We supply painting robots to builders of paint lines for car lamp parts. They set the arm in their own booths, so it has to match the floors, cables, hoses and tools they already use.

1. A six-axis spray painting arm on its own riser, delivered with a gun; 1,000 a year.
2. Payload 6 kg, gun included, with its centre of mass up to 100 mm beyond the tool face and 50 mm off its axis. Reach 1,422 mm, from the waist axis to the wrist centre.
3. At least 180°/s at waist, shoulder and elbow, 360°/s at roll and bend, 500°/s at twist. The waist turns at least 150° each way.
4. Repeats a position within ±0.2 mm.
5. At most 185 kg with riser and gun.
6. Arm foot: four M16 bolts on a 260 mm square, two 12 mm dowels 208 mm apart. Floor: four M20 anchors on a 320 mm circle. The arm's foot stands 200 to 250 mm above the floor.
7. Tool face to ISO 9409-1-40-4-M6. The gun clamps on a 14 mm rod.
8. Supply 200 V three-phase, 1,500 W averaged over a painting cycle. The controller's two 22 mm cables come up through the floor under the riser. The gun takes a 10 mm air hose and a 6 mm paint hose.
9. Paint mist and daily wiping. Liquid must not stand in the arm, and a leaking hose must not wet wiring.
10. If power fails, the arm holds any pose. It remembers its position for two years unpowered.
11. The bare riser is pushed over its anchors by hand, with 40 x 25 mm steel bars.
12. Works cost at most €9,500, without controller.
13. The maker is a machine shop with its own foundry. No single tool may cost over €40,000, and final assembly has one hoist, so as much as possible is built and tested on benches.

## Design

## What the reach and the payload ask

Reach fixes the links. The shoulder lies 150 mm ahead of the waist axis, the lower arm is 614 mm long, and the wrist centre lies 640 mm forward of the elbow axis and 155 mm above it: 150 + 614 + √(640² + 155²) = 1,422 mm.

The worst static case is the arm level at full reach. My mass estimates are 15 kg for the lower arm, 19 for the elbow housing with its drives, 8 for the forearm and 3 for the wrist.

- Shoulder: 9.81 × (15×0.31 + 19×0.71 + 8×1.06 + 3×1.31 + 6×1.47) = 386 N·m
- Elbow: 9.81 × (19×0.10 + 8×0.45 + 3×0.70 + 6×0.86) = 125 N·m
- Bend, and roll with the wrist bent: 9.81 × (6×0.201 + 3×0.04) = 13 N·m
- Twist: 9.81 × 6 × 0.05 = 2.9 N·m

## Where the drives sit

| Choice | Taken | Alternative | Why it loses |
|---|---|---|---|
| Shoulder reducer | cycloidal, 410 N·m | the elbow's size, 245 N·m | 386 N·m static is already too much |
| Elbow motor | on the elbow axis | at the shoulder, with a push rod | saves about 6.5 kg × 9.81 × 0.614 = 39 N·m, but adds a long rod and two bearing joints |
| Lower arm | one closed box on the right | a fork round both joints | needs a second bearing at each joint, where the motors now stand |
| Bend and twist motors | in the forearm, with belts | behind the elbow, with nested shafts | saves the elbow 0.85 × 9.81 × (0.466 + 0.376) = 7 N·m of its 245, for long tubes and more bearings |

The cost aim settles the last three: fewer bearings and no long precision shafts.

## Torque and speed, axis by axis

| Axis | Static need, N·m | Reducer rated / peak | Motor × ratio | Speed | Motor speed / winding |
|---|---|---|---|---|---|
| Waist | none | 410 / 1,000 | 4.3 × 126 = 542 | 220°/s | 4,620 / 4,800 rpm |
| Shoulder | 386 | 410 / 1,000 | 8.2 × 126 = 1,033 | 200°/s | 4,200 / 4,400 |
| Elbow | 125 | 245 / 600 | 542 | 220°/s | 4,620 / 4,800 |
| Roll | 13 | 22 / 43 | 0.42 × 80 = 34 | 410°/s | 5,467 / 5,600 |
| Bend | 13 | 16 / 37 | 34 | 410°/s | 5,467 / 5,600 |
| Twist | 2.9 | 7 / 23 | 0.42 × 50 = 21 | 610°/s | 5,083 / 5,600 |

The cycloidal units bring their own angular-contact bearings. Roll and twist use strain wave sets with crossed-roller bearings. Bend is a sealed strain wave unit.

All six motors have spring-applied brakes. At the shoulder 8 N·m × 126 = 1,008 N·m holds 386; at the bend 0.5 × 80 = 40 holds 13.

Bending the wrist also turns the mitre gears of the twist drive. The controller must add that angle to the twist motor.

## A one-sided arm that must stay stiff

At mid-length the lower arm is a closed box about 61 x 100 mm with 8 mm walls. The shoulder's full 1,000 N·m peak would give about 21 MPa there. The hubs, where 104 and 84 mm openings cut the box, and the arm's bending and twisting are still to be worked out. Nine M10 screws at 30 kN each hold it to the reducer by friction: 9 × 30 kN × 0.15 × 0.042 m = 1,700 N·m.

In the turret, the shoulder bracket's walls run on down through the skirt as a 14 mm pier to the waist reducer's seat. Without it, the shoulder's moment would have to cross the 7 mm deck.

## Stopping the waist

Software limits every axis. The waist also has a stop, because overrunning would tear its harness. A lug on the turret bends a soft 25 mm S355 pin, whose plastic moment is 25³/6 × 355 = 920 N·m. I estimate 500 J at full speed and reach, which bends it about 31° and lets the turret run on some 25 mm at the pin, or 8.5°. Whether the chain takes that has to be worked out. The pin lifts out to be replaced.

## Keeping wiring and paint apart

Six cables cross the waist in a ball-jointed chain that folds back on itself in a trough round the pedestal. Two trunks then climb the outside of the lower arm in a conduit, to a connector behind a hatch in the elbow. The forearm motors' leads coil loosely round the hollow roll shaft and enter its bore by a window.

Air and paint hoses enter a conduit of their own at an ear of the connector plate, outside the box, and cross the elbow in a walled tunnel. Beyond it they run bare past the elbow motor's open leads, which a leak can wet; those leads need a closed conduit. Base and turret have 8 mm drains to the outside. The controller's cables leave the riser by a 92 x 62 mm window, which passes their plugs, 46 and 40 mm across.

## Processes at 1,000 a year

| Pieces | Material | Process | What it asks of the shape |
|---|---|---|---|
| Base, turret | cast iron | sand casting, milled | draft, 3 mm stock, cored rooms |
| Lower arm, elbow housing | aluminium A356 | cored sand casting, milled | openings that carry the cores |
| Forearm, wrist housing, main motor housings; fork, elbow and brake covers | aluminium A356 | gravity die casting, machined | draft, 2 mm stock on most machined faces |
| Shafts, tool flange | steel C45 | turned; seats or seal tracks ground | shoulders in assembly order |
| Wrist motor housings | aluminium 6063-T6 | square bar, turned | a 60 mm square outline |
| Encoder caps, wrist motor covers; trough | PBT-GF30; PP | injection moulding | even walls, leaning sides |
| Lids, hatch, motor plates | mild steel S235 | laser cut | flat, one fold at most |
| Riser | mild steel S235 | cut, welded, painted | holes for the arm's foot drilled after welding |

A pressure die for a 770 mm lower arm would break the tool limit and could not form its closed hollow. Sand cores do both jobs.

The three main motors share bearings, brake, end shield and covers; only housing, shaft, stator and rotor grow for the shoulder. The three wrist motors are identical. Stators, rotors, brakes, reducers, bearings, seals, belts and connectors are bought.

## Riser

A 180 x 6 mm tube joins a 370 mm foot to a top plate, 225 mm up. Four box sections on the foot take the hand bars in 42 x 32 mm openings.

## Building and servicing it

1. Motors, harness and the twist cartridge are made on benches. In the cartridge the gear cup meets its spline in the open, and the wave generator goes in last.
2. The turret is lowered on the base, then come the lower arm and the elbow housing with its roll drive.
3. Forearm, wrist, belts and covers follow. The belt motors slide forward to take their belts and back to tighten them.
4. The leads are plugged in behind the hatch, the gears greased, and each axis zeroed with a gauge in two 4 mm holes.

Five of the drives can be regreased; the bend unit is sealed for life. The battery is changed with the encoders' 5 V on, so that they keep their count.

## Check against the brief

| Target | Verdict |
|---|---|
| 1,000 a year | not shown; processes chosen for it, foundry and machine hours to be worked out |
| 6 kg at the given offset | static torque met at all axes but the shoulder; not shown there, 386 of 410 N·m on estimated masses: the parts must be weighed, and more than 410 needs a larger reducer |
| Reach 1,422 mm | met |
| Speeds | met: 220, 200 and 220 for 180, 410 and 410 for 360, 610 for 500°/s |
| Waist ±150° | met, ±170° |
| ±0.2 mm | to be tested |
| 185 kg | about 165 kg expected; to be weighed |
| Foot, floor and tool faces; rod | met: 18 mm holes on 260 mm, dowels 208 mm apart; 22 mm holes on 320 mm; four M6 on 40 mm; 14.1 mm bore; arm foot at 225 mm |
| 200 V, 1,500 W average | not shown; the average of all six axes, with losses, must be worked out, then tested; the shoulder alone at rated torque and full speed takes 410 × 3.49 = 1,430 W |
| Cables and hoses | met: 130 mm way for two 22 mm cables, push-in fittings for 10 and 6 mm hoses |
| Mist, wiping, leaks | missed with flammable paint, see the first danger below, and at the elbow motor's open leads; drains and an otherwise separate hose path provided; sealing to be tested |
| Holds without power | met by brake torque |
| Two years' memory | met: 8 Ah / 0.3 mA = 3 years |
| Hand bars | met: 40 x 25 mm in 42 x 32 mm |
| €9,500 | not costed; served by shared motor parts, belts and the one-sided arm |
| Tools under €40,000 | not costed; served by sand and gravity casting |
| Bench building | met for motors, harness and twist cartridge |

Trade-offs, the first and last still open:

- I estimate that the shoulder bracket tilts 1.2 mrad at peak torque, or 1.5 mm at the wrist while accelerating. This is to be tested; a miss of ±0.2 mm calls for thicker bracket walls.
- No spring balances the arm, so shoulder motor and brake carry its full weight.
- Thick spots in the base's stop boss and the turret's reducer seats may hold small voids. The first castings are to be sectioned there; voids call for chills or feeders.

Two dangers I don't accept. The model below has neither cure yet, and no arm is released until both are in:

1. The arm has no explosion protection; flammable paint would need it, and many lamp lacquers are flammable. All the arm's motors and wiring, also what now lies in the open at waist, shoulder and elbow, must be closed in, flushed with clean air and kept under monitored pressure, with drains, seals, supply plugs, battery and gun valve to suit, and the cost counts toward the €9,500.
2. Only the waist has a hard stop. Shoulder and elbow need one at each end of their travel, before wiring or paint hose can tear; the energy these must take has to be worked out. Roll, bend and twist can tear the gun's hoses too, and need stops or a safety-rated limit.

design.py (build123d, millimetres) builds the pieces and their assembly, and ends with product, the parts list, where each made piece names the folder of its shop programs. Its other words: bodies: what moves as one, the first standing still; joins: how the copies of a body hold; joints: a tree, each at 0 in the pose drawn; couples: gears, screws, belts and cables; cables: drawn only; order: each copy with the way it comes from, and how far; show: about six seconds of the product at work; stands: false if it is held, hung or bolted down; mounted: what a wall, door or bench holds; yearly: how many are made in a year; spec: the ratings, loads, sizes and flows of such a product; drives: what moves each axis; tools: tool points with their payload. Part 1 of 6:

FILE: design.py
"""Six-axis spray painting arm, 6 kg payload and 1,422 mm reach, on its riser."""

import math
from bisect import bisect
from functools import cache
from itertools import accumulate
from types import SimpleNamespace as Sizes

from build123d import *


# Axes. Each link is built with x across the arm, y forward and z up.
SHOULDER_Y, SHOULDER_Z = 150, 450
ARM_LENGTH = 614
ELBOW_RISE = 155
FOREARM_LENGTH = 640
WRIST_LENGTH = 95

WAIST_TURN = 35
ARM_LEAN = 14  # backward
FOREARM_DIP = 29
WRIST_DIP = 58

# Shop sizes
STOCK = 3  # on the machined faces of large castings
FINE_STOCK = 2  # on those of small ones
DRAFT = 1.2
BLEND = 4  # where the bodies of a casting meet
LEAD_IN = 0.5
EDGE_BREAK = 0.3  # cut edges that a hand meets are chamfered so much, or tumbled; they are drawn sharp
SHUT_OFF = 4  # lean of the faces on which a mould's halves meet in a window
NIP = 0.15  # a clamped bearing stands so far proud, so that its screws press on it
PITCH = {3: 0.5, 4: 0.7, 5: 0.8, 6: 1, 8: 1.25, 10: 1.5, 12: 1.75, 16: 2}
CLEAR = {3: 3.4, 4: 4.5, 5: 5.5, 6: 6.6, 8: 9, 10: 11, 16: 18}
KEY_AF = {3: 2.5, 4: 3, 5: 4, 6: 5, 8: 6, 10: 8, 16: 14}
HEAD = {3: 5.5, 4: 7, 5: 8.5, 6: 10, 8: 13, 10: 16, 16: 24}
MIDDLE = [(0, 0)]
CORD, GROOVE_W, GROOVE_DEEP = 1.5, 2, 1.2  # O-rings, squeezed by a fifth
PIN_D, PIN_L, PIN_SEATED = 4, 10, 6  # dowels of forearm and wrist
ZERO_D, ZERO_DEPTH = 4, 5  # at an axis's zero, two such holes, one on each side of the joint, take the two pins of a gauge
VENT_M, VENT_PITCH, VENT_L, VENT_THREAD = 8, 1, 8, 11  # taper plugs; each lies on the far side of its gears from their nipple


def circle(d, count, start=0):
    """Spots evenly spaced on a circle."""
    return [(d / 2 * math.cos(math.radians(start + 360 * k / count)), d / 2 * math.sin(math.radians(start + 360 * k / count))) for k in range(count)]


def grid(xs, ys):
    return [(x, y) for x in xs for y in ys]


def right(x, y=0, z=0):
    """A face that looks along +x; its own x is the link's y, its own y the link's z."""
    return Plane((x, y, z), x_dir=(0, 1, 0), z_dir=(1, 0, 0))


def left(x, y=0, z=0):
    """A face that looks along -x; its own x is the link's y."""
    return Plane((x, y, z), x_dir=(0, 1, 0), z_dir=(-1, 0, 0))


def front(y, z=0):
    return Plane((0, y, z), x_dir=(1, 0, 0), z_dir=(0, 1, 0))


def rear(y, z=0):
    """A face that looks along -y; its own x and y are the link's x and z."""
    return Plane((0, y, z), x_dir=(1, 0, 0), z_dir=(0, -1, 0))


def top(z):
    return Plane.XY.offset(z)


def under(z):
    return Plane((0, 0, z), x_dir=(1, 0, 0), z_dir=(0, 0, -1))


# Riser
RISER_H = 225
RISER_FOOT_D, RISER_FOOT_T = 370, 20
RISER_D, RISER_WALL = 180, 6
RISER_WAY = 130  # cable way through foot and top plate
RISER_TOP_T = 20
ANCHORS, ANCHOR_D = circle(320, 4, 45), 22
COLLAR_D, COLLAR_WALL, COLLAR_H = 205, 12, 50
SOCKET_W, SOCKET_H, SOCKET_WALL, SOCKET_L, SOCKET_R = 50, 40, 4, 60, 112
WINDOW_W, WINDOW_H, WINDOW_WALL, WINDOW_Z = 100, 70, 4, 162
WINDOW_FROM, WINDOW_TO = 66, 116

# Cycloidal reducers: z = 0 is the seat of the case's flange, the output looks along +z
BIG_GEAR = Sizes(od=159, body=136, pcd=147, count=16, bolt=6, bolt_l=35, depth=18, flange=22, nose=40, out=47.5, out_d=118, out_pcd=84, out_count=9, out_bolt=10, out_bolt_l=35, hub=20, washer=(10.5, 18, 1.6))
SMALL_GEAR = Sizes(od=133, body=113, pcd=123, count=16, bolt=5, bolt_l=30, depth=18, flange=20, nose=36, out=43, out_d=94, out_pcd=66, out_count=9, out_bolt=8, out_bolt_l=30, hub=16, washer=(8.4, 15, 1.6))
CYCLOID_RATIO = 126
SADDLE = 55  # from a main motor's face to its reducer's seat
SADDLE_D, SADDLE_WAY = 168, 70  # its way for the input gear
REGISTER = 3  # depth of the recess that centres a reducer's output

# Base: standard face of four 18 mm holes on a 260 mm square, with two 12 mm dowels
FOOT, FOOT_T, FOOT_R, FOOT_WAIST = 320, 20, 20, 131
FOOT_LUG = [(FOOT_WAIST, 55), (FOOT / 2, 129), (129, FOOT / 2), (55, FOOT_WAIST)]
FOOT_OUTLINE = [(sx * x, sy * y) for sx, sy in ((1, 1), (-1, 1), (-1, -1), (1, -1)) for x, y in FOOT_LUG[::sx * sy]]
FOOT_BOLTS = grid((-130, 130), (-130, 130))
FOOT_DOWELS, DOWEL_D, DOWEL_PRESS = [(-104, 104), (104, 104)], 12, 0.03
FOOT_SLOT = (DOWEL_D + 0.02, 13)  # the first dowel places the base, and the second only clocks it, in a slot that points at the first
FOOT_SPOT_D, FOOT_SPOT = 34, 2
DRUM_R, DRUM_WALL, DRUM_H = 124, 8, 175
GUTTER_Z, DRAIN_D = FOOT_T + 4, 8  # base and turret drain to the outside
TURRET_LOW = DRUM_H + 2
PEDESTAL_Z = TURRET_LOW - BIG_GEAR.out
PEDESTAL_R, PEDESTAL_FOOT_R, PEDESTAL_WALL = 66, 71, 9
BOX_W, BOX_REAR, BOX_LOW, BOX_TOP, BOX_WALL = 220, -240, 50, 172, 7
BOX_FACE = rear(BOX_REAR, (BOX_LOW + BOX_TOP) / 2)
BOX_WINDOW = (170, 84)
PLATE_SIZE, PLATE_T, PLATE_R = (204, 112), 3, 6
PLATE_SCREWS = grid((-93, 93), (-46, 0, 46))
GASKET_T, GASKET_FITTED = 1, 0.8
# The two inlets differ in shell, thread and key, so that neither takes the other's plug
POWER_INLET = Sizes(at=(-50, -22), hole=38, flange=46, screws=grid((-18.5, 18.5), (-18.5, 18.5)), thread=39, ring=40)
SIGNAL_INLET = Sizes(at=(4, -22), hole=32, flange=39, screws=grid((-15.5, 15.5), (-15.5, 15.5)), thread=33, ring=34)
INLETS = (POWER_INLET, SIGNAL_INLET)
PLUG_SCREWS = [(inlet.at[0] + u, inlet.at[1] + v) for inlet in INLETS for u, v in inlet.screws]
EAR_X, EAR_TOP, HOSE_INLET, PAINT_INLET = -176, 28, (-150, 2), (-150, -42)  # the hoses start on an ear of the plate, outside the box
UNION_M, UNION_PITCH, UNION_HOLE, UNION_OUT, UNION_IN = 12, 1, 12.4, 19, 12  # push-in bulkhead union
AIR_D, PAINT_D, AIR_THREAD, AIR_PITCH, AIR_FITTING_L = 10, 6, 13.16, 1.337, 24  # the air's ports are G1/4
GREASE_FACE, GREASE_SPOT_D, GREASE_THREAD, GREASE_WALL = front(FOOT_WAIST - 2, FOOT_T / 2), 18, 14, 70  # the waist reducer is greased from the foot's edge
EARTH_AT, TERMINAL_T, TERMINAL_L = (-66, 28), 0.8, 9
# The harness crosses the waist in a ball-jointed plastic cable chain, whose links stop at a radius of 45 and take all the rubbing. It folds back on itself in a trough round the pedestal,
# and rolls as the waist turns. Its brackets, on the base and under the turret, grip each cable in a rubber insert
CHAIN_D, CHAIN_R, CHAIN_RISE, CHAIN_FIXED, CHAIN_MOVING = 30, 94, 29, 200, 140
CHAIN_END_L, CHAIN_FOOT, CHAIN_FOOT_T, CHAIN_PITCH, INSERT_D, INSERT_L = 22, (46, 14), 4, 34, 26, 12
TROUGH_W, TROUGH_T, TROUGH_LEAN, TROUGH_INNER_H, TROUGH_OUTER_H = 32, 2, 0.01, 122, 136
TROUGH_GATE, TROUGH_GATE_AT = (72, 66), 249  # lets the harness in, and liquid out
TROUGH_SPRUE = circle(2 * CHAIN_R, 1, TROUGH_GATE_AT + 180)  # it is drilled out, so that the floor lies flat
HARNESS_WAY, HARNESS_WAY_X = (84, 34), -22  # from the box into the drum
HUB_BOARD, HUB_BOARD_AT, BOARD_SPACER = (60, 36), (0, 21), 7
HUB_BOARD_HOLES = grid((-26, 26), (-14, 14))
BATTERY_AT, BATTERY_SCREWS = (67, 12), [(0, -22), (0, 22)]
VALVE_AT, VALVE_SIZE, VALVE_SCREWS, VALVE_PAD, VALVE_WAY = (-66, -205), (64, 40, 32), [(-24, 13), (24, -13)], 174, 8
STOP_D, STOP_R, STOP_FOOT, STOP_SEAT, STOP_TOP, STOP_FLOOR = 25, 170, 99, 135, 194, 8
STOP_BOSS, STOP_BOSS_Y, STOP_RELIEF, STOP_ACCESS = (102, 110), 152, (84, 29), 12
LUG_W, LUG_R, LUG_TOP = 30, 178, 262

# Turret
TURRET_R, SKIRT_LOW, SKIRT_TOP, TURRET_WALL = 128, 222, 298, 7
FLARE_LOW, FLARE_R = 196, 120
SKIRT = [(74, -202), (156, -108), (156, 50), (84, 150), (-84, 150), (-156, 50), (-156, -108), (-74, -202)]
TOWER, TOWER_TOP = [(-52, -197), (-84, 14), (-151, 14), (-151, -106), (-72, -197)], 336
TOWER_RIM = 13
LID_T, LID_SCREWS = 3, [(-65, -186), (-143, -102), (-143, 5), (-91, 5), (-74, -100)]
LID_TAB_X, LID_TAB_W, LID_TAB_H, LID_NECK, LID_CORNER = -124, 36, 36, 4, (6, 1)
LID_GROMMET, GROMMET_HOLE = (-116, -22), 32  # the motors' plugs pass the bare holes, and split grommets then close round their leads
POWER_D, TRUNK_D, TRUNK_SIGNAL_D, ELBOW_POWER_D, SIGNAL_D, HYBRID_D = 9, 10, 7, 7, 5, 6  # screened high-flex cables of ETFE cores
# in the chain, where they bend at five diameters and are rated for it: each lies so far outward, and so far toward the outside of the fold
HARNESS = [(POWER_D, (-5, -1.5)), (SIGNAL_D, (-8, 5.5)), (POWER_D, (5, -1.5)), (SIGNAL_D, (8, 5.5)), (TRUNK_D, (0, 7.5)), (TRUNK_SIGNAL_D, (0, -8.5))]
LID_LEADS, ELBOW_LEADS = [(POWER_D, (-4, -4)), (SIGNAL_D, (5, 5))], [(ELBOW_POWER_D, (0, 5)), (SIGNAL_D, (0, -5))]
WELL, WELL_Y = (142, 178), -19
HARNESS_HOLE, HARNESS_SLOT, HARNESS_DAM, TURRET_FLOOR = (-99, 0), (28, 56), 7, 10
DECK_PAD_AT, DECK_PAD, DECK_PAD_R, DECK_PAD_LEAN, DECK_PAD_TOP = (116, 10), (66, 84), 16, 12, 326
DECK_PAD_LOW = SKIRT_TOP - 6
OUTLET_FACE, OUTLET_WALL, OUTLET_TURN = right(153, 10, 262), 12, 45  # the harness leaves by the skirt's side, outside the plane that the arm sweeps
OUTLET_NECK, OUTLET_R, OUTLET_NUT = 6, 28, 20  # its conduit elbow
# a swivelling holder grips the paint conduit, so that the waist and the shoulder each have a bow of their own
SWIVEL_FACE, SWIVEL_TURN, SWIVEL_BOSS_D, SWIVEL_M, SWIVEL_REACH, SWIVEL_RING = right(153, -62, 262), -40, 24, 8, 27, (44, 26)
SIDE_COVER_FACE, SIDE_COVER, SIDE_COVER_R, SIDE_COVER_T, SIDE_COVER_SCREWS = left(-153, -29, 258), (120, 58), 9, 3, grid((-53, 53), (-22, 22))
SIDE_WINDOW, SIDE_WALL, SIDE_RECESS = (92, 36), 10, ((SIDE_COVER[0] + 4, SIDE_COVER[1] + 4), SIDE_COVER_R + 2)  # hand hole to the harness
DECK_SCREW = [(-10, -184)]
GLAND_M, GLAND_PITCH, GLAND_HOLE, GLAND_BOSS_D = 32, 1.5, 32.4, 46
SHOULDER_MOTOR_X = -23
SHOULDER_GEAR_X = SHOULDER_MOTOR_X + SADDLE
SHOULDER_CLEAR_D = 180
BRACKET_ROWS = [(280, -50, 106, 74, 143, 4), (322, -38, 94, 74, 162, 4), (355, -28, 68, 75, 188, 4), (388, -21, 34, 74, 212, 4.5), (440, -19, 28, 72, 228, 5)]
BRACKET_ROOM = [(270, -38, 92, 84, 134, 3), (315, -29, 82, 83, 148, 3), (354, -16, 50, 86, 170, 3)]
# Inside the skirt the bracket's walls run on down, as a pier, to the waist's saddle and the floor
PIER_X, PIER_Y, PIER_WALL = (-46, 102), 70, 14
PIER_WINDOW, PIER_WINDOW_AT = (30, 36), (66, 205)
KEEL_W, WAIST_VENT_Z, WAIST_VENT_WAY, WAIST_VENT_CORE = 32, 212, 18, 126
EYE_X, EYE_W, EYE_TOP, EYE_D = (10, 28), 44, 572, 14
EYE_EDGE = 1.5  # chamfer of the lifting eye's mouths

# Lower arm: z = 0 on the shoulder axis
ELBOW_MOTOR_X = 3
ELBOW_GEAR_X = ELBOW_MOTOR_X + SADDLE
ARM_ROWS = [(-74, 74, 106, -74, 74, 4), (20, 74, 124, -73, 73, 4), (70, 78, 150, -67, 67, 4), (130, 92, 161, -57, 57, 4), (200, 103, 163, -52, 52, 4), (320, 104, 165, -50, 50, 4), (430, 103, 167, -50, 50, 4), (490, 97, 160, -53, 53, 4), (545, 92, 146, -61, 61, 4), (600, 93, 140, -67, 67, 4), (682, 95, 138, -68, 68, 4)]
# the hollow of the arm
ARM_ROOM = [(38, 106, 122, -30, 30, 2.5), (80, 100, 143, -48, 48, 3), (135, 101, 153, -48, 48, 3.5), (200, 111, 155, -44, 44, 3.5), (320, 112, 157, -42, 42, 3.5), (430, 111, 159, -42, 42, 3.5), (490, 105, 151, -44, 44, 3.5), (540, 110, 139, -42, 42, 3), (584, 120, 134, -26, 26, 2.5)]
LOWER_HUB = Sizes(gear=BIG_GEAR, z=0, d=162, face=62, rim=96, seat=SHOULDER_GEAR_X + BIG_GEAR.out, scoop=104)
UPPER_HUB = Sizes(gear=SMALL_GEAR, z=ARM_LENGTH, d=148, face=85, rim=122, seat=ELBOW_GEAR_X + SMALL_GEAR.out, scoop=84)
ARM_WEB = [(48, 112), (48, 142), (104, 176), (104, 70), (70, 70), (70, 104)]
ARM_LUG = [(67, 474), (67, 528), (104, 545), (104, 462)]
ARM_WEB_T, ARM_LUG_T = 30, 34
HUB_COLLAR_D, HUB_COLLAR_X = 98, 154  # round the upper hub's scoop
HUB_FLAT = (28, 30)
HUB_EDGE = 0.8  # what facing leaves of the chamfer that is cast on each hub
CLAMP_Z, CLAMP_PAD_X, CLAMP_PITCH = (205, 335), 168, 20
CONDUIT_D, CONDUIT_Y = 32, 22
CLAMP_W, CLAMP_L, CLAMP_T, CLAMP_LEG = 84, 36, 3, 30
CLAMP_HOLES = grid((0,), (-CLAMP_PITCH / 2, CLAMP_PITCH / 2))

# Elbow housing: the origin is on the elbow axis
ELBOW_REAR, ELBOW_FRONT, BARREL_R, BULGE = 32, 219, 56, 97
BARREL_Z = (ELBOW_RISE - BARREL_R, ELBOW_RISE + BARREL_R)
ELBOW_ROWS = [(ELBOW_REAR - STOCK, *BARREL_Z, -BULGE, BARREL_R, 4.5, 0), (110, *BARREL_Z, -BULGE, BARREL_R, 4.5, 0), (155, *BARREL_Z, -70, BARREL_R, 3, 0), (190, *BARREL_Z, -BARREL_R, BARREL_R, 2, 0), (ELBOW_FRONT + STOCK, *BARREL_Z, -BARREL_R, BARREL_R, 2, 0)]
ELBOW_ROOM = [(44, 107, 203, -88, 47, 4, 0), (108, 107, 203, -88, 47, 4, 0), (152, 108, 202, -61, 47, 3, 0), (180, 109, 201, -48, 46, 2, 0), (198, 112, 198, -43, 43, 2, 0)]
ELBOW_WEB, ELBOW_WEB_X = [(-40, 58), (36, 93), (36, 140), (186, 140), (186, 108), (56, -52)], 48
ELBOW_WEB_ROOM = [(62, 72), (62, 135), (130, 135), (130, 56), (96, 12)]
HARNESS_GLAND, HOSE_GLAND = ELBOW_GLANDS = [(104, 66), (152, 82)]
ELBOW_WINDOW, ELBOW_WINDOW_X = (30, 46), -66  # for the lead of the roll motor
ELBOW_WEB_WALL = 9
HOSE_WAY, HOSE_BUSH_L, HOSES = 28, 10, [(AIR_D, (-4, 0)), (PAINT_D, (6, 0))]  # the hoses cross the web in a tunnel of their own, walled off from the wiring
HATCH_FACE, HATCH, HATCH_R, HATCH_T, HATCH_WINDOW, HATCH_SCREWS = left(-99, 102, ELBOW_RISE), (112, 84), 10, 3, (88, 56), grid((-48, 48), (-34, 34))  # hand hole to the wrist's leads
CONNECTOR, CONNECTOR_SCREWS = (76, 44, 24), [(-28, 0), (28, 0)]
CAP_SCREWS = grid((-81, 40), (-40, 40))
CAP_STEP, CAP_END, CAP_NOSE_D, CAP_WALL, CAP_SEAT = -36, -60, 92, 4, 5
CAP_ROWS = [(CAP_STEP, BARREL_Z[0] + 2, BARREL_Z[1] - 2, 2 - BULGE, BARREL_R - 2, 4.5, 0), (0, BARREL_Z[0] + 1, BARREL_Z[1] - 1, 1 - BULGE, BARREL_R - 1, 4.5, 0), (ELBOW_REAR + FINE_STOCK, *BARREL_Z, -BULGE, BARREL_R, 4.5, 0)]

# Strain wave component sets: z = 0 under the circular spline, the input looks along +z
ROLL_GEAR = Sizes(od=60, w=6.5, pcd=54, count=12, length=32.5, pd=43.18, boss=27.2, bore=11, boss_pcd=19, bolt=5, hub_h=4.6, hub=18.8, shaft=8, ratio=80)
TWIST_GEAR = Sizes(od=50, w=6, pcd=44, count=6, length=28.5, pd=35.56, boss=23, bore=11, boss_pcd=17, bolt=4, hub_h=4, hub=14.6, shaft=6, ratio=50)
BEND_GEAR = Sizes(od=78, flange=4, pcd=70, count=8, body=60, out=16, out_d=46, out_pcd=22, pilot=12, shaft=8, shaft_l=23, ratio=80)

# Forearm roll, J4
ROLL_PLATE_T, ROLL_PLATE_D, ROLL_PLATE_PILOT, ROLL_PLATE_SCREWS = 8, 86, 1.5, circle(76, 4, 20)
ROLL_GEAR_Y = ELBOW_REAR + 12
ROLL_CUP_WAY, ROLL_CUP_SCREWS = 45, circle(ROLL_GEAR.boss_pcd, 6)
ROLL_SHAFT_Y = ROLL_GEAR_Y + ROLL_GEAR.length - ROLL_GEAR.w - ROLL_GEAR.hub_h
# a tube round the cup carries the shaft's tail bearing; lip seals on the roll shaft and the motor's shaft close its grease room
TAIL_BEARING, TAIL_SEAL, INPUT_SEAL = (30, 42, 7), (32, 42, 7), (8, 16, 4)
TAIL_BEARING_Y, TAIL_SEAL_Y, GEAR_TUBE_D, GEAR_TUBE_END, GEAR_TUBE_WAY = 69, 77, 66, 88, 36
ROLL_NIPPLE_FACE, NIPPLE_SPOT_D, ROLL_VENT_R, ROLL_VENT_RECESS = right(BARREL_R - 1.5, 62, ELBOW_RISE), 12, 36, (12, 4)
ROLL_BEARING = Sizes(d=50, od=80, b=13, pitch=64, roller=5)
ROLL_RING_Y, ROLL_RING_PILOT = ELBOW_FRONT + NIP, 2
ROLL_BEARING_Y = ROLL_RING_Y - ROLL_RING_PILOT - ROLL_BEARING.b
ROLL_RING_T, ROLL_RING_D, ROLL_RING_SCREWS, ROLL_RING_WAY = 11, 110, circle(95, 8, 22.5), 72
ROLL_SEAL = (60, 80, 8)
NECK_Y, NECK_PILOT, NECK_SEAT, NECK_WAY, NECK_SCREWS, NECK_DOWEL = 232, 4, 282, 24, circle(38, 6), [(0, 19)]
NECK_SLOT, NECK_SLOT_DEEP = (PIN_D + 0.02, 6), 5  # the pilot centres the forearm, and the dowel only clocks it, in a radial slot
ROLL_WINDOW_Y, ROLL_WINDOW_SIZE, ROLL_NECK_D, ROLL_TIE_Y = 176, (20, 40), 40, 149

# Forearm: the origin is where the roll axis passes the elbow axis
NECK_D, FORE_H, FORE_SIDE, FORE_REAR = 70, 100, 45, 316
FORE_BAY_H, BULKHEAD, BULKHEAD_T, BULKHEAD_WAY = 81, 532, 10, 50
FORK_GAP, FORK_BOSS_X = 74, 29.5
COVER_DEPTH, COVER_WALL, COVER_EDGE, COVER_SEAT = 18, 3.5, 9, 8
COVER_SCREWS = grid((330, 420, 510, 600), (-44.5, 44.5)) + [(FOREARM_LENGTH + 44.5, 0)]
BELT_PITCH, BELT_W, PULLEY_TEETH, BEND_BELT, TWIST_BELT = 3, 9, 24, 140, 200  # HTD 3M belts of 420 and 600 mm
BEND_MOTOR_Y, TWIST_MOTOR_Y = (FOREARM_LENGTH - (teeth - PULLEY_TEETH) * BELT_PITCH / 2 for teeth in (BEND_BELT, TWIST_BELT))
MOTOR_X, MOTOR_PLATE, MOTOR_PLATE_T, MOTOR_PLATE_R, MOTOR_PLATE_HOLE, MOTOR_SLIDE = 35, (62, 80), 3, 6, 30.3, (6, 3)  # it slides forward to take the belt, and back to tighten it
MOTOR_LUGS = grid((-12, 12), (-35.5, 35.5))
PULLEY = Sizes(od=22.16, depth=1.28, face=10.3, flange=26, flange_t=1.2, hub=16, hub_l=5.5, bore=8)
PULLEY_X = 40
BELT_X = PULLEY_X + PULLEY.hub_l + PULLEY.flange_t + PULLEY.face / 2
STRAP_Y = 458

# Wrist: the origin is the wrist centre
WRIST_D, WRIST_SIDE, NOSE_D, WRIST_RELIEF = 80, 28, 70, 104
WRIST_WALL_X = 12
CHEEK_BEARING, CHEEK_BEARING_X, CHEEK_FLOAT = (50, 65, 7), 32, 0.5  # it floats; the bend reducer locates the wrist
TRUNNION_PILOT, TRUNNION_SCREWS, TRUNNION_LIP = 32, circle(41, 4, 45), 1.5
TRUNNION_RING, TRUNNION_RING_X, CROSS_SEAL, CROSS_SEAL_X = TRUNNION_PILOT - 2 * GROOVE_DEEP, 24.5, (8, 14, 4), 29.5
MITRE = Sizes(module=1, teeth=20, face=4.2, back=20, hub=16, bore=8, screw_z=16.5)
SHIM = 1
# The twist drive is a cartridge that is built on a bench: the cup is meshed with its spline in the open, and the wave generator goes in last
CASE_Y, CASE_SPIGOT, CASE_FLOOR, CASE_RING_Y = 56, 52, 33.5, 53
CASE_SLOT, CASE_SLOT_DEEP, CASE_DOWEL_TURN = (PIN_D + 0.02, 5), 5, 67.5  # the spigot centres the cartridge, and the dowel only clocks it, in a radial slot
CASE_RING, CASE_DOWEL = CASE_SPIGOT - 2 * GROOVE_DEEP, circle(61, 1, CASE_DOWEL_TURN)
TWIST_BEARING, TWIST_BEARING_Y = Sizes(d=30, od=55, b=10, pitch=42.1, roller=3.8, rest=47), 69
NOSE_Y = TWIST_BEARING_Y + TWIST_BEARING.b
SPACER_COLLAR, SPACER_STEP, SPACER_SPIGOT = 3.5, 1, 6  # the step has the diameter of the cup's boss, and leaves its diaphragm free
TWIST_CUP_Y = TWIST_BEARING_Y - SPACER_COLLAR - SPACER_STEP
TWIST_GEAR_Y = TWIST_CUP_Y - (TWIST_GEAR.length - TWIST_GEAR.w - TWIST_GEAR.hub_h)
CUP_WAY, CUP_PLAY, SPLINE_PILOT = 38, 1.5, 2  # the cup's room, and its end clearance behind the rim
SLEEVE_D, SLEEVE_WAY, SLEEVE_Y, SLEEVE_SINK = 24, 26, CASE_FLOOR + 1, (6, 3)
NOSE_RING_PILOT, NOSE_RING_T, NOSE_RING_LIP, NOSE_SEAL = 1.5, 4, 1, (35, 45, 4)
NOSE_CORD, NOSE_GROOVE_D, NOSE_GROOVE_DEEP = 1, 57.6, 0.8
NOSE_SCREWS, CASE_SCREWS = circle(63, 4), circle(63, 4, 45)  # the first close the cartridge, the others run through it into the housing
# grease goes in beside the cup, through its teeth to the room behind the rim, through two holes and round the sleeve to the mitre gears, and out under the wrist
WRIST_NIPPLE_Y, BYPASS, BYPASS_D = 62, circle(33, 2), 4
HUB_KEY, HUB_KEYWAY, HUB_KEY_Z, MITRE_KEY_Z = (2, 2, 8), 1, 10, 14  # DIN 6885 A in every pulley, mitre gear and wave generator

# Tool flange: standard face ISO 9409-1-40-4-M6
FLANGE_D, FLANGE_T, FLANGE_BORE, FLANGE_BORE_H = 50, 10, 25, 6
FLANGE_RELIEF_D, FLANGE_RELIEF_W = 33, 2.5  # taps and grinding wheel run out in it, clear of the seal's track
FLANGE_BOLTS, FLANGE_DOWEL, FLANGE_DOWEL_D = circle(40, 4, 45), [(0, 20)], 6
HOLDER_T, HOLDER_H, HOLDER_BOSS = 8, 32, 28
HOLDER_PLAY = 0.1  # of its spigot, so that spigot and dowel go in together
ROD_D, ROD_BORE, ROD_SEATED, ROD_FIRST, ROD_BEND, ROD_R, ROD_SECOND = 14, 14.1, 22, 36, 18, 42, 96
DIMPLE_D, DIMPLE_PILOT, ROD_SCREW_L, CONE_TIP = 6, 2, 10, 1.5  # cone points seat in dimples of the rod, which clock the gun and keep it on
GUN_BODY, GUN_GRIP, GUN_PORTS = (40, 64, 36), 24, [(-9, 28), (11, 28)]

# Main motors: standard face of 130 mm, spigot 110, four M8 on 145; z = 0 is that face, the shaft looks along +z
MOTOR_SQUARE, MOTOR_CORNER, MOTOR_FLANGE_T, MOTOR_AF = 130, 24, 12, 128
MOTOR_SPIGOT, MOTOR_SPIGOT_H, MOTOR_BOLTS = 110, 5, circle(145, 4, 45)
SPIGOT_PLAY = 0.08
MOTOR_TIES = circle(124, 4, 22.5)
SHORT_STACK, LONG_STACK = 25, 50
MAIN_STATOR = Sizes(od=115, ends=6.5, bore=87, gap=0.6, rotor_bore=72, rim=2.8, slots=24, poles=28, z=-19)
MAIN_FRONT, MAIN_REAR, MAIN_SEAL = (20, 47, 14), (17, 40, 12), (20, 35, 7)  # 6204, 6203 and the lip seal
MAIN_BRAKE = Sizes(od=103, length=42.8, pcd=90, hole=5.3, sleeve=9, disc=7, plate=6, gap=0.2, bore=14, key=5, key_h=2.3, hub=30, hub_l=20)
MAIN_SHAFT_D, MAIN_SHAFT_L, ROTOR_SEAT, ROTOR_PRESS = 19, 40, 24, 0.09
BOND = 0.06  # play of a bonded seat; an aluminium housing would let a shrunk stator go when hot
MAIN_SPRING, SMALL_SPRING = (33, 39, 1.5), (10.6, 12.8, 0.8)  # wave washers behind the rear bearings, as fitted
STATOR_ROOM, SHIELD_T, SHIELD_PILOT, SHIELD_BOSS = 12, 8, 3, 6
BRAKE_COVER_L, BRAKE_COVER_END, BRAKE_COVER_SEAT = 55, 6, 22
COVER_PILOT = 2  # centres the cover, and so the encoder, on the end shield
MOTOR_LEAD_HOLE, MOTOR_LEAD_D, POWER_SOCKET_Z, POWER_SOCKET_M, POWER_SOCKET_RING = [(0, -52)], 7, 24, 16, 17
ENCODER_CAP_D, ENCODER_CAP_H, ENCODER_CAP_FOOT, ENCODER_CAP_SCREWS = 88, 25, 106, circle(97, 3, 90)
# an O-ring under its foot and one under its socket close the cap, and with it the shaft's way to the brake
ENCODER_CAP_RING, ENCODER_CAP_FLAT = 87, 41.5
ENCODER_SOCKET = Sizes(z=13, m=10, pitch=0.75, hole=10.2, thread=6, ring=11, collar=16, length=20, nut=(13, 2.5))
MAIN_KEY, MAIN_KEY_Z, BRAKE_KEY = (6, 6, 25), 23, (5, 5, 16)  # DIN 6885 A

# Wrist motors: standard face of 60 mm, four M4 on 70
SMALL_SQUARE, SMALL_CORNER, SMALL_L, SMALL_SPIGOT, SMALL_SPIGOT_H, SMALL_BOLTS = 60, 9, 34, 30, 3, circle(70, 4, 45)
SMALL_STACK = 14
SMALL_STATOR = Sizes(od=50, ends=4, bore=35, gap=0.6, rotor_bore=26, rim=1.6, slots=18, poles=20, z=-12)
SMALL_FRONT, SMALL_REAR, BEVEL_BEARING = (8, 19, 6), (6, 13, 5), (8, 16, 5)  # 698, 686 and 688, with rubber seals
# circlips hold both rings of the front bearing, which takes the wave generator's thrust either way
BORE_CLIP = Sizes(groove=20, slot=1.1, t=1, width=2.2, lug=4.1, gap=5, hole=2, edge=1.5)  # DIN 472
SHAFT_CLIP = Sizes(groove=7.6, slot=0.9, t=0.8, width=1.5, lug=3.2, gap=1.8, hole=1.2)  # DIN 471
SMALL_BRAKE = Sizes(od=46, length=25, pcd=40, hole=3.2, sleeve=5, disc=4, plate=2.5, gap=0.1, bore=6, key=2, key_h=1, hub=10.5, hub_l=8)
SMALL_SHAFT_L, SMALL_SHIELD_T, SMALL_PILOT, SMALL_KEY, SMALL_LEAD_HOLE, SMALL_LEAD_D = 23, 5, 2, (2, 2, 8), [(0, -21)], 5
SMALL_COVER_D, SMALL_COVER_H, SMALL_BRAKE_SCREWS = 54, 39, circle(SMALL_BRAKE.pcd, 3)
SMALL_FOOT_W, SMALL_COVER_SCREWS = 41, [(-26.5, -15.5), (26.5, 15.5)]  # the cover's foot leaves the corners free, where the tie screws clamp the shield metal to metal
SMALL_EARTH_FACE, SMALL_EARTH = rear(-SMALL_SQUARE / 2), [(16, -20)]
CAP_T, CAP_FOOT_T, CAP_LEAN, NOTCH_W, NOTCH_H = 2, 3, 0.02, 10, 9
CAP_R, NOTCH_MOUTH = CAP_T / 2, NOTCH_W + 1

# Encoders
ENCODER_D, BOARD_T, ENCODER_SCREWS, ENCODER_SPACER = 47.5, 1.6, circle(SMALL_BRAKE.pcd, 3, 90), 6
ENCODER_THREAD = 6  # in the back of a wrist brake, whose own screws don't pass through the board
ENCODER_PLUG_R = 17.6  # mouth of the board's connector
MAGNET_D, MAGNET_H, MAGNET_SUNK = 6, 2.5, 2  # magnetised across its diameter
MAGNET_HOLDER_D, MAGNET_HOLDER_L, HOLDER_PIN_D, HOLDER_PIN_L = 8, 7, 3, 5
SHAFT_SHORT = 4  # a motor shaft ends so far under the seat of its encoder


# Sculpted bodies

def section(x, y0, y1, z0, z1, n, mid, slope, side):
    """The outline across X at x: y0 to y1 wide at height mid, z0 to z1 high. n: 2 an ellipse, 3 full, 6 nearly square; (above, below) if they differ. Both halves lean in from mid by slope, the draft."""
    y, half, edges = (y0 + y1) / 2, (y1 - y0) / 2, []
    for high, power in zip((z1 - mid, z0 - mid), n if isinstance(n, tuple) else (n, n)):
        if abs(high) < 1e-6:
            edges.append(Edge.make_line((x, y1, mid), (x, y0, mid)))
            continue
        lean = min(slope * abs(high), 0.6 * half)
        turns = [k * math.pi / 400 for k in range(401)]
        rise = [abs(math.sin(t)) ** (2 / power) if 0 < k < 400 else 0 for k, t in enumerate(turns)]
        fine = [Vector(x, y + (half - lean * r) * math.copysign(abs(math.cos(t)) ** (2 / power), math.cos(t)), mid + high * r) for t, r in zip(turns, rise)]
        run = [0, *accumulate((b - a).length for a, b in zip(fine, fine[1:]))]
        spots = [(bisect(run, s := run[-1] * k / 12) - 1, s) for k in range(1, 12)]
        points = [fine[0], *(fine[i] + (fine[i + 1] - fine[i]) * ((s - run[i]) / (run[i + 1] - run[i])) for i, s in spots), fine[-1]]
        ways = [Vector(0, -lean, way * high).normalized() * (run[-1] / 12) for way in (1, -1)]
        edges.append(Edge.make_spline(points, ways, parameters=list(range(13)), scale=False))
    return Wire([edges[side < 0], Edge.make_line((x, y0, mid), (x, y1, mid))] if side else edges)


def rounded(s, depth, how):
    """Rows that close the end s over depth: a "dome", a barrel about "y" or "z" (which narrows at its tip, for draft), or "flat" with an edge of that radius."""
    x, y0, y1, z0, z1, n, mid = s
    y, out = (y0 + y1) / 2, []
    for f in (0.12, 0.2, 0.3, 0.4, 0.5, 0.6, 0.7, 0.8, 0.87, 0.93, 0.97, 0.99, 1):
        fy, fz = {"dome": (f, f), "y": (1, f), "z": (f, 1 - (1 - f) ** 4 * 1.3), "flat": (1, 1)}[how]
        edge = abs(depth) * (1 - f) * (how == "flat")
        out.append((x + depth * (1 - math.sqrt(1 - f * f)), y + (y0 - y) * fy + edge, y + (y1 - y) * fy - edge, mid + (z0 - mid) * fz + edge, mid + (z1 - mid) * fz - edge, n, mid))
    return out


def even(rows):
    """Rows at even steps, on curves that pass through the given ones and never overshoot them: a loft through uneven sections bulges."""
    flat = [(*r[:5], *(r[5] if isinstance(r[5], tuple) else (r[5], r[5])), r[6]) for r in rows]
    steps = [math.hypot(b[0] - a[0], max(abs(v - u) for u, v in zip(a[1:5], b[1:5]))) for a, b in zip(flat, flat[1:])]
    rates = [[(v - u) / h for u, v in zip(a, b)] for a, b, h in zip(flat, flat[1:], steps)]
    slopes = [rates[0], *([2 * p * q / (p + q) if p * q > 0 else 0 for p, q in zip(a, b)] for a, b in zip(rates, rates[1:])), rates[-1]]
    out, count = [], min(max(round(sum(steps) / 15), 20), 40)
    for i in range(count):
        s, k = i * sum(steps) / (count - 1), 0
        while k < len(steps) - 1 and s > steps[k]:
            s, k = s - steps[k], k + 1
        t, h = s / steps[k], steps[k]
        r = [(1 + 2 * t) * (1 - t) ** 2 * a + t * (1 - t) ** 2 * h * p + t * t * (3 - 2 * t) * b + t * t * (t - 1) * h * q for a, b, p, q in zip(flat[k], flat[k + 1], slopes[k], slopes[k + 1])]
        out.append((*r[:5], (r[5], r[6]), r[7]))
    return out


def laid(rows, wall, start, end, past):
    rows = [(*r[:5], r[5] if len(r) > 5 else 2.5, r[6] if len(r) > 6 else (r[3] + r[4]) / 2) for r in rows]
    if wall:
        slope = lambda k, i: (rows[min(k + 1, len(rows) - 1)][i] - rows[max(k - 1, 0)][i]) / (rows[min(k + 1, len(rows) - 1)][0] - rows[max(k - 1, 0)][0])
        rows = [(r[0], *(r[i] + wall * math.hypot(1, slope(k, i)) * (1 if i % 2 else -1) for i in range(1, 5)), *r[5:]) for k, r in enumerate(rows)]
    for way, how in ((1, start), (-1, end)):
        first, rest = (rows[0], rows[1:]) if way > 0 else (rows[-1], rows[-2::-1])
        first = (first[0] + way * (wall if how else -past * bool(wall)), *first[1:])
        rows = ((rounded(first, way * max(how[0] - wall, 1), how[1]) if how else [first]) + rest)[::way]
    return even(rows)


def body(rows, wall=0.0, start=None, end=None, side=0, past=1.0, draft=1.5, at=Plane.XY):
    """A smooth solid along X through rows (x, y0, y1, z0, z1, n, mid); n and mid may be left off; mid = z0 (a flat bottom) is for solid bodies with square or dome ends only.
    start, end: (depth, "dome", "y", "z" or "flat") closes that end inside the first or last x, round or with an edge radius, and the next row lies further in than depth; None cuts it square and leaves it open.
    With wall: the room inside, which runs past an open end. side: 1 or -1 gives only what lies above or below mid; a room then reaches 1 past it, so that a half shell is the one less the other. at: where X, Y and Z lie."""
    rows = [(*r[:6], r[6] - side * bool(wall)) for r in laid(rows, wall, start, end, past)]
    near = [(rows[max(k - 1, 0)], rows[min(k + 1, len(rows) - 1)]) for k in range(len(rows))]
    steep = [min(math.hypot(1, max(abs(b[1] - a[1]), abs(b[2] - a[2])) / (b[0] - a[0])), 4) for a, b in near]
    return Solid.make_loft([at * section(*r, math.tan(math.radians(draft)) * s, side) for r, s in zip(rows, steep)])


UPRIGHT = Plane((0, 0, 0), x_dir=(0, 0, 1), z_dir=(0, 1, 0))  # rows run along z, and give x, then y
FORWARD = Plane((0, 0, 0), x_dir=(0, 1, 0), z_dir=(1, 0, 0))  # rows run along y, and give z, then x


# Features: each works on the piece that is being built

def outline(points, r=0, inset=0):
    """A polygon with round corners, which may be set in."""
    with BuildSketch() as shape:
        with BuildLine():
            Polyline(*points, close=True)
        make_face()
        if inset:
            offset(amount=-inset, kind=Kind.INTERSECTION)
        if r:
            fillet(shape.vertices(), r)
    face = shape.face()
    return face if face.normal_at().Z > 0 else -face


def oblong(size, r=0, at=(0, 0)):
    (w, h), (x, y) = size, at
    return outline([(x - w / 2, y - h / 2), (x + w / 2, y - h / 2), (x + w / 2, y + h / 2), (x - w / 2, y + h / 2)], r)


def octagon(af, r):
    return outline(circle(af / math.cos(math.pi / 8), 8, 22.5), r)


def stadium(start, end, d):
    with BuildSketch() as shape:
        with Locations(((start + end) / 2, 0)):
            SlotCenterToCenter(end - start, d)
    return shape.face()


def block(face, shape, height, taper=0, edge=0):
    """A shape raised from a face, with draft and a rounded top edge."""
    with BuildPart() as raised:
        extrude(shape, amount=height)
        if taper:
            draft(raised.faces().sort_by(Axis.Z)[1:-1], Plane.XY, taper)
        if edge:
            fillet(raised.faces().sort_by(Axis.Z)[-1].edges(), edge)
    return raised.part.moved(face.location)


def turned(points, face=Plane.XY):
    """A section of (radius, height) turned about the normal of a face."""
    with BuildPart() as round_body:
        with BuildSketch(Plane.XZ) as cut:
            with BuildLine():
                Polyline(*[p[:2] for p in points], close=True)
            make_face()
            for x, y, corner in (p for p in points if len(p) == 3):
                fillet(cut.vertices().sort_by_distance((x, y, 0))[0], corner)
        revolve(axis=Axis.Z)
    return round_body.part.moved(face.location)


def steps(start, *lengths, inside=False, edge=LEAD_IN):
    """The line of a shaft or bore from start through (diameter, end) steps, with its outer corners chamfered."""
    sign, points = -1 if inside else 1, []
    for k, (d, end) in enumerate(lengths):
        low = lengths[k - 1][1] if k else start
        drops = [sign * (d - lengths[i][0]) / 2 if 0 <= i < len(lengths) else 2 * edge for i in (k - 1, k + 1)]
        a, b = (max(0, min(edge, drop / 2, (end - low) / 3)) for drop in drops)
        points += [(d / 2 - sign * a, low), (d / 2, low + a)] if a else [(d / 2, low)]
        points += [(d / 2, end - b), (d / 2 - sign * b, end)] if b else [(d / 2, end)]
    return points


def spindle(outside, inside=None):
    """A turned body between an outer line and a bore's line, or the axis."""
    return turned(outside + (inside[::-1] if inside else [(0, outside[-1][1]), (0, outside[0][1])]))


def place(cutter, face, spots, mode=Mode.SUBTRACT):
    add([cutter.moved(face.location * Pos(*spot)) for spot in spots], mode=mode)


def boss(face, d, low, high, spots=MIDDLE):
    place(Solid.make_cylinder(d / 2, high - low, top(low)), face, spots, Mode.ADD)


def bore(face, d, depth, spots=MIDDLE, above=0):
    """A flat-bottomed hole, or with depth 0 a round face; above: the stock that stands over the face."""
    place(Solid.make_cylinder(d / 2, depth + above, top(-depth)), face, spots)


def seat(face, d, depth, spots=MIDDLE):
    """A bore that locates, with its lead-in."""
    place(turned([(0, 0), (d / 2 + LEAD_IN, 0), (d / 2, -LEAD_IN), (d / 2, -depth), (0, -depth)]), face, spots)


def drill(face, spots, d, depth):
    place(turned([(0, 0), (d / 2, 0), (d / 2, -depth), (0, -depth - 0.3 * d)]), face, spots)


def tap(face, spots, m, depth):
    """A blind thread, drilled three pitches deeper."""
    core, deep = (m - PITCH[m]) / 2, depth + 3 * PITCH[m]
    place(turned([(0, 0), (m / 2, 0), (m / 2, -depth), (core, -depth), (core, -deep), (0, -deep - 0.6 * core)]), face, spots)


def skim(face, shape, above):
    """Machines the stock off a face, within a shape."""
    add(block(face, shape, above), mode=Mode.SUBTRACT)


def keyseat(d, key, z):
    """A seat for a parallel key on the +y side of a shaft."""
    add(block(key_floor(d, key, z), stadium(key[0] / 2 - key[2] / 2, key[2] / 2 - key[0] / 2, key[0]), key[1]), mode=Mode.SUBTRACT)


def key_floor(d, key, z):
    return Plane((0, d / 2 - 0.6 * key[1], z), x_dir=(0, 0, 1), z_dir=(0, 1, 0))


def keyway(bore_d, length):
    """The slot for a hub's key, on the +y side of its bore."""
    skim(top(0), oblong((HUB_KEY[0], 2 * HUB_KEYWAY), at=(0, bore_d / 2)), length)


def vent(face, depth):
    """The thread of a vent plug, and the way from it to a grease room."""
    bore(face, VENT_M, VENT_THREAD)
    bore(face, VENT_M - VENT_PITCH, depth)


def dowel_hole(face, spots, d):
    """Reamed, and drilled a little deeper."""
    bore(face, d, PIN_SEATED, spots)
    drill(face, spots, PIN_D - 0.3, PIN_SEATED + 1)


def zero_hole(face, spots=MIDDLE):
    drill(face, spots, ZERO_D, ZERO_DEPTH)


def face_groove(face, d):
    """For an O-ring of that inside diameter."""
    place(make_ring(d + CORD - GROOVE_W, d + CORD + GROOVE_W, GROOVE_DEEP), face.offset(-GROOVE_DEEP), MIDDLE)


def spigot_groove(d, z):
    """For an O-ring of that inside diameter, on a spigot along z."""
    place(make_ring(d, d + 4 * GROOVE_DEEP, GROOVE_W), top(z - GROOVE_W / 2), MIDDLE)


def slot(size, inset=0):
    """A stadium about the origin, long in y."""
    w, length = size
    return stadium((w - length) / 2, (length - w) / 2, w - 2 * inset).moved(Rot(0, 0, 90))


def moved_by(spots, at):
    return [(x + at[0], y + at[1]) for x, y in spots]


def saddle_faces(gear, motor_face, gear_face):
    """The seats of a main motor and its reducer, on the two sides of one wall."""
    seat(motor_face, MOTOR_SPIGOT, MOTOR_SPIGOT_H + 1)
    tap(motor_face, MOTOR_BOLTS, 8, 16)
    seat(gear_face, gear.body, gear.depth + 1)
    tap(gear_face, circle(gear.pcd, gear.count, 180 / gear.count), gear.bolt, gear.bolt_l - gear.flange + 2)


def output_holes(gear, face):
    """Screw holes and the grease inlet in the wall that a reducer's output is bolted to."""
    bore(face, CLEAR[gear.out_bolt], gear.hub, circle(gear.out_pcd, gear.out_count))
    bore(face, 6, gear.hub)


# Riser: welded, then painted

def make_riser_foot():
    with BuildPart() as foot:
        boss(Plane.XY, RISER_FOOT_D, 0, RISER_FOOT_T)
        bore(top(RISER_FOOT_T), RISER_WAY, RISER_FOOT_T)
        seat(top(RISER_FOOT_T), ANCHOR_D, RISER_FOOT_T, ANCHORS)
    return foot.part


RISER_TUBE_TOP = RISER_H - RISER_TOP_T
WINDOW_CUT = (WINDOW_W + 0.4, WINDOW_H + 0.4)


def make_riser_tube():
    with BuildPart() as tube:
        boss(Plane.XY, RISER_D, RISER_FOOT_T, RISER_TUBE_TOP)
        bore(top(RISER_TUBE_TOP), RISER_D - 2 * RISER_WALL, RISER_TUBE_TOP)
        skim(rear(-WINDOW_FROM + 10, WINDOW_Z), oblong(WINDOW_CUT, 2 * WINDOW_WALL), RISER_D / 2)
    return tube.part


def make_riser_collar():
    with BuildPart() as collar:
        boss(Plane.XY, COLLAR_D, 0, COLLAR_H)
        bore(top(COLLAR_H), COLLAR_D - 2 * COLLAR_WALL, COLLAR_H)
    return collar.part


def box_tube(w, h, wall, length):
    with BuildPart() as tube:
        extrude(oblong((w, h), 2 * wall), amount=length)
        extrude(oblong((w - 2 * wall, h - 2 * wall), wall), amount=length, mode=Mode.SUBTRACT)
    return tube.part


def make_riser_socket():
    return box_tube(SOCKET_W, SOCKET_H, SOCKET_WALL, SOCKET_L)


def make_window_frame():
    return box_tube(WINDOW_W, WINDOW_H, WINDOW_WALL, WINDOW_TO - WINDOW_FROM)


def make_riser_plate():
    with BuildPart() as plate:
        extrude(outline(FOOT_OUTLINE, FOOT_R), amount=RISER_TOP_T)
        bore(top(RISER_TOP_T), RISER_WAY, RISER_TOP_T)
        bore(top(RISER_TOP_T), 16, RISER_TOP_T, FOOT_BOLTS)
        bore(top(RISER_TOP_T), DOWEL_D - DOWEL_PRESS, RISER_TOP_T, FOOT_DOWELS)
    return plate.part


# Base

BOX_PLAN = ((BOX_W, -BOX_REAR + 2 * STOCK), 12, (0, (BOX_REAR - 2 * STOCK) / 2))
PEDESTAL_TOP, PEDESTAL_UNDER = top(PEDESTAL_Z + REGISTER), under(PEDESTAL_Z - BIG_GEAR.hub)
PEDESTAL_SPOT_D = 104
STOP_FACE, BASE_ZERO = top(STOP_SEAT).shift_origin((0, -STOP_R, STOP_SEAT)), left(3 - DRUM_R, 0, DRUM_H - 9)

BASE_DRAIN, BASE_DRAIN_L = front(DRUM_R + 5, GUTTER_Z + DRAIN_D / 2 - 1), 16
CHAIN_SCREWS = [(-CHAIN_PITCH / 2, 0), (CHAIN_PITCH / 2, 0)]
FIXED_END, MOVING_END = (Rot(0, 0, turn) * Pos(CHAIN_R, 0, 0) * Rot(0, 0, 90) for turn in (CHAIN_FIXED, CHAIN_MOVING))
FIXED_SCREWS, MOVING_SCREWS = ([tuple((end * Pos(*spot)).position)[:2] for spot in CHAIN_SCREWS] for end in (FIXED_END, MOVING_END))


@cache
def cast_base():
    rim, head, ceiling = DRUM_H + STOCK, PEDESTAL_Z + REGISTER + STOCK, PEDESTAL_Z - BIG_GEAR.hub - STOCK
    inner = DRUM_R - DRUM_WALL
    with BuildPart() as base:
        add(block(under(FOOT_T), outline(FOOT_OUTLINE, FOOT_R), FOOT_T + STOCK, DRAFT))
        add(turned([(0, FOOT_T), (DRUM_R + 5, FOOT_T), (DRUM_R, FOOT_T + 6, 6), (DRUM_R - 3.5, rim), (0, rim)]))
        add(block(top(BOX_LOW), oblong(*BOX_PLAN), BOX_TOP - BOX_LOW, DRAFT, 6))
        fillet(base.edges(Select.NEW), BLEND)
        add(block(top(BOX_TOP - 1), oblong((VALVE_SIZE[0] + 6, VALVE_SIZE[1] + 6), 6, VALVE_AT), VALVE_PAD + STOCK - BOX_TOP + 1, 10))
        # the harness loops round the pedestal, and comes from the box
        add(turned([(0, rim), (inner - 1, rim), (inner, GUTTER_Z, 3), (PEDESTAL_FOOT_R, GUTTER_Z, 3), (PEDESTAL_R, head), (0, head)]), mode=Mode.SUBTRACT)
        add(block(rear(-PEDESTAL_FOOT_R - 10, BOX_LOW + BOX_WALL + HARNESS_WAY[1] / 2), oblong(HARNESS_WAY, 8, (HARNESS_WAY_X, 0)), DRUM_R / 2), mode=Mode.SUBTRACT)
        add(box_room(), mode=Mode.SUBTRACT)
        add(block(BOX_FACE.offset(-20), oblong(BOX_WINDOW, 12), 30), mode=Mode.SUBTRACT)
        add(stop_boss())
        add(turned([(0, -STOCK), (PEDESTAL_FOOT_R - PEDESTAL_WALL, -STOCK), (PEDESTAL_R - PEDESTAL_WALL, ceiling, 4), (0, ceiling)]), mode=Mode.SUBTRACT)
    return base.part


def box_room():
    with BuildPart() as room:
        add(block(top(BOX_LOW + BOX_WALL), oblong((BOX_W - 2 * BOX_WALL - 1, 150), 8, (0, BOX_REAR + 12 + 75)), BOX_TOP - BOX_LOW - 2 * BOX_WALL, DRAFT, 4))
        bore(top(DRUM_H), 2 * DRUM_R, DRUM_H)
    return room.part


def stop_boss():
    """It hangs under the box's roof, against the drum."""
    with BuildPart() as socket:
        add(block(under(BOX_TOP - 2), oblong(STOP_BOSS, 14, (0, STOP_BOSS_Y)), BOX_TOP - 2 - STOP_FOOT + STOP_FLOOR, 4, 4))
        bore(top(DRUM_H), 2 * (DRUM_R - DRUM_WALL), DRUM_H)
    return socket.part


def make_base():
    with BuildPart() as base:
        add(cast_base())
        skim(under(0), oblong((FOOT + 2, FOOT + 2)), STOCK)
        bore(PEDESTAL_UNDER, PEDESTAL_SPOT_D, 0, above=STOCK)
        bore(top(DRUM_H), 2 * DRUM_R, 0, above=STOCK)
        bore(PEDESTAL_TOP, 2 * PEDESTAL_R + 4, 0, above=STOCK)
        seat(PEDESTAL_TOP, BIG_GEAR.out_d, REGISTER)
        output_holes(BIG_GEAR, top(PEDESTAL_Z))
        bore(top(FOOT_T), FOOT_SPOT_D, FOOT_SPOT, FOOT_BOLTS)
        bore(top(FOOT_T), CLEAR[16], FOOT_T, FOOT_BOLTS)
        bore(top(FOOT_T), DOWEL_D, FOOT_T, FOOT_DOWELS[:1])
        place(block(top(0), slot(FOOT_SLOT).moved(Rot(0, 0, 90)), FOOT_T), top(0), FOOT_DOWELS[1:])
        skim(top(VALVE_PAD), oblong((VALVE_SIZE[0] + 8, VALVE_SIZE[1] + 8), at=VALVE_AT), STOCK)
        bore(top(VALVE_PAD), 4, VALVE_PAD - BOX_TOP + BOX_WALL, moved_by(VALVE_SCREWS, VALVE_AT))
        bore(top(VALVE_PAD), VALVE_WAY, VALVE_PAD - BOX_TOP + BOX_WALL, [VALVE_AT])
        skim(BOX_FACE, oblong((BOX_W + 2, BOX_TOP - BOX_LOW + 2)), 2 * STOCK + 1)
        bore(BOX_FACE, 5, 14, PLATE_SCREWS)
        bore(top(GUTTER_Z), 5, GUTTER_Z, FIXED_SCREWS)
        bore(GREASE_FACE, GREASE_SPOT_D, 0, above=STOCK)
        bore(GREASE_FACE, UNION_M, GREASE_THREAD)
        bore(GREASE_FACE, UNION_M - UNION_PITCH, GREASE_WALL)
        skim(STOP_FACE, oblong(STOP_RELIEF, 12), DRUM_H - STOP_SEAT)
        seat(STOP_FACE, STOP_D, STOP_SEAT - STOP_FOOT)
        bore(STOP_FACE, CLEAR[6], STOP_SEAT - STOP_FOOT + STOP_FLOOR)
        bore(top(BOX_LOW + BOX_WALL), STOP_ACCESS, BOX_WALL, [(0, -STOP_R)])
        drill(BASE_DRAIN, MIDDLE, DRAIN_D, BASE_DRAIN_L)
        zero_hole(BASE_ZERO)
    return base.part


STOP_PIN, STOP_PIN_THREAD = steps(0, (STOP_D - 0.05, STOP_TOP - STOP_FOOT), edge=1), 14


def make_stop_pin():
    with BuildPart() as pin:
        add(spindle(STOP_PIN))
        tap(under(0), MIDDLE, 6, STOP_PIN_THREAD)
    return pin.part


PLATE_TAPPED = PLUG_SCREWS + moved_by(HUB_BOARD_HOLES, HUB_BOARD_AT) + moved_by(BATTERY_SCREWS, BATTERY_AT)
PLATE_HOLES = [(CLEAR[5], [*PLATE_SCREWS, EARTH_AT]), *((inlet.hole, [inlet.at]) for inlet in INLETS), (GLAND_HOLE, [HOSE_INLET]), (UNION_HOLE, [PAINT_INLET])]


def plate_outline():
    w, h = PLATE_SIZE[0] / 2, PLATE_SIZE[1] / 2
    return outline([(EAR_X, -h), (w, -h), (w, h), (-w, h), (-w, EAR_TOP), (EAR_X, EAR_TOP)], PLATE_R)


def make_connector_plate():
    with BuildPart() as plate:
        extrude(plate_outline(), amount=PLATE_T)
        for d, spots in PLATE_HOLES:
            bore(top(PLATE_T), d, PLATE_T, spots)
        bore(top(PLATE_T), 3, PLATE_T, PLATE_TAPPED)
    return plate.part


def make_plate_gasket():
    with BuildPart() as gasket:
        extrude(oblong(PLATE_SIZE, PLATE_R), amount=GASKET_T)
        skim(Plane.XY, oblong(BOX_WINDOW, 12), GASKET_T)
        bore(top(GASKET_T), CLEAR[5], GASKET_T, PLATE_SCREWS)
    return gasket.part


def trough_section(wall):
    """The channel, or with a wall the trough's outside; its walls lean apart, for draft."""
    inner, outer, low = CHAIN_R - TROUGH_W / 2 - wall, CHAIN_R + TROUGH_W / 2 + wall, TROUGH_T - wall
    return [(inner - TROUGH_LEAN * TROUGH_OUTER_H, TROUGH_OUTER_H), (inner, low, 1 + wall), (outer, low, 1 + wall), (outer + TROUGH_LEAN * TROUGH_OUTER_H, TROUGH_OUTER_H)]


def trough_gate():
    """The window in the outer wall. Its back leans, and so takes a little of the floor."""
    (w, h), outer = TROUGH_GATE, CHAIN_R + TROUGH_W / 2
    with BuildPart() as gate:
        add(block(top(-1), oblong((CHAIN_R, w), at=(CHAIN_R, 0)), h + 1, SHUT_OFF, 8))
        add(turned([(0, -1), (outer - (h + 1) * math.tan(math.radians(SHUT_OFF)), -1), (outer, h), (0, h)]), mode=Mode.SUBTRACT)
    return gate.part.moved(Rot(0, 0, TROUGH_GATE_AT))


def moulded_chain_trough():
    """The chain's smooth bed and guide; its inner wall ends under the reducer's screws."""
    with BuildPart() as trough:
        add(turned(trough_section(TROUGH_T)))
        add(turned(trough_section(0)), mode=Mode.SUBTRACT)
        bore(top(TROUGH_INNER_H), 2 * CHAIN_R, 0, above=TROUGH_OUTER_H)
        add(trough_gate(), mode=Mode.SUBTRACT)
        bore(top(TROUGH_T), CLEAR[5], TROUGH_T, FIXED_SCREWS)
    return trough.part


def make_chain_trough():
    with BuildPart() as trough:
        add(moulded_chain_trough())
        bore(top(TROUGH_T), DRAIN_D, TROUGH_T, TROUGH_SPRUE)
    return trough.part


# Turret

WAIST_MOTOR_FACE, WAIST_GEAR_FACE = top(TURRET_LOW + SADDLE), under(TURRET_LOW)
SHOULDER_MOTOR_FACE, SHOULDER_GEAR_FACE = left(SHOULDER_MOTOR_X, SHOULDER_Y, SHOULDER_Z), right(SHOULDER_GEAR_X, SHOULDER_Y, SHOULDER_Z)
EYE_FACE, EYE_BACK = right(EYE_X[1], SHOULDER_Y, EYE_TOP - 18), left(EYE_X[0], SHOULDER_Y, EYE_TOP - 18)
WAIST_MOTOR_PAD = ((WELL[0] - 2, 160), 31.5, (0, -14.2))
WAIST_VENT, WAIST_VENT_L = front(LUG_R, WAIST_VENT_Z), LUG_R - WAIST_VENT_CORE + 1
SADDLE_VENT_L = (SADDLE_D - SADDLE_WAY) / 2 + 1
SHOULDER_VENT = Plane((SHOULDER_MOTOR_X + 18, SHOULDER_Y, SHOULDER_Z + SADDLE_D / 2))
TURRET_DRAINS, TURRET_DRAIN_L = [Plane(Rot(0, 0, turn) * right(TURRET_R + 1, 0, TURRET_LOW + TURRET_FLOOR + DRAIN_D / 2 - 1).location) for turn in (25, 150)], 21
TURRET_ZEROS = [left(-TURRET_R, 0, TURRET_LOW + 7), front(SHOULDER_Y + SADDLE_D / 2, SHOULDER_Z).shift_origin((SHOULDER_GEAR_X - 6, SHOULDER_Y + SADDLE_D / 2, SHOULDER_Z))]
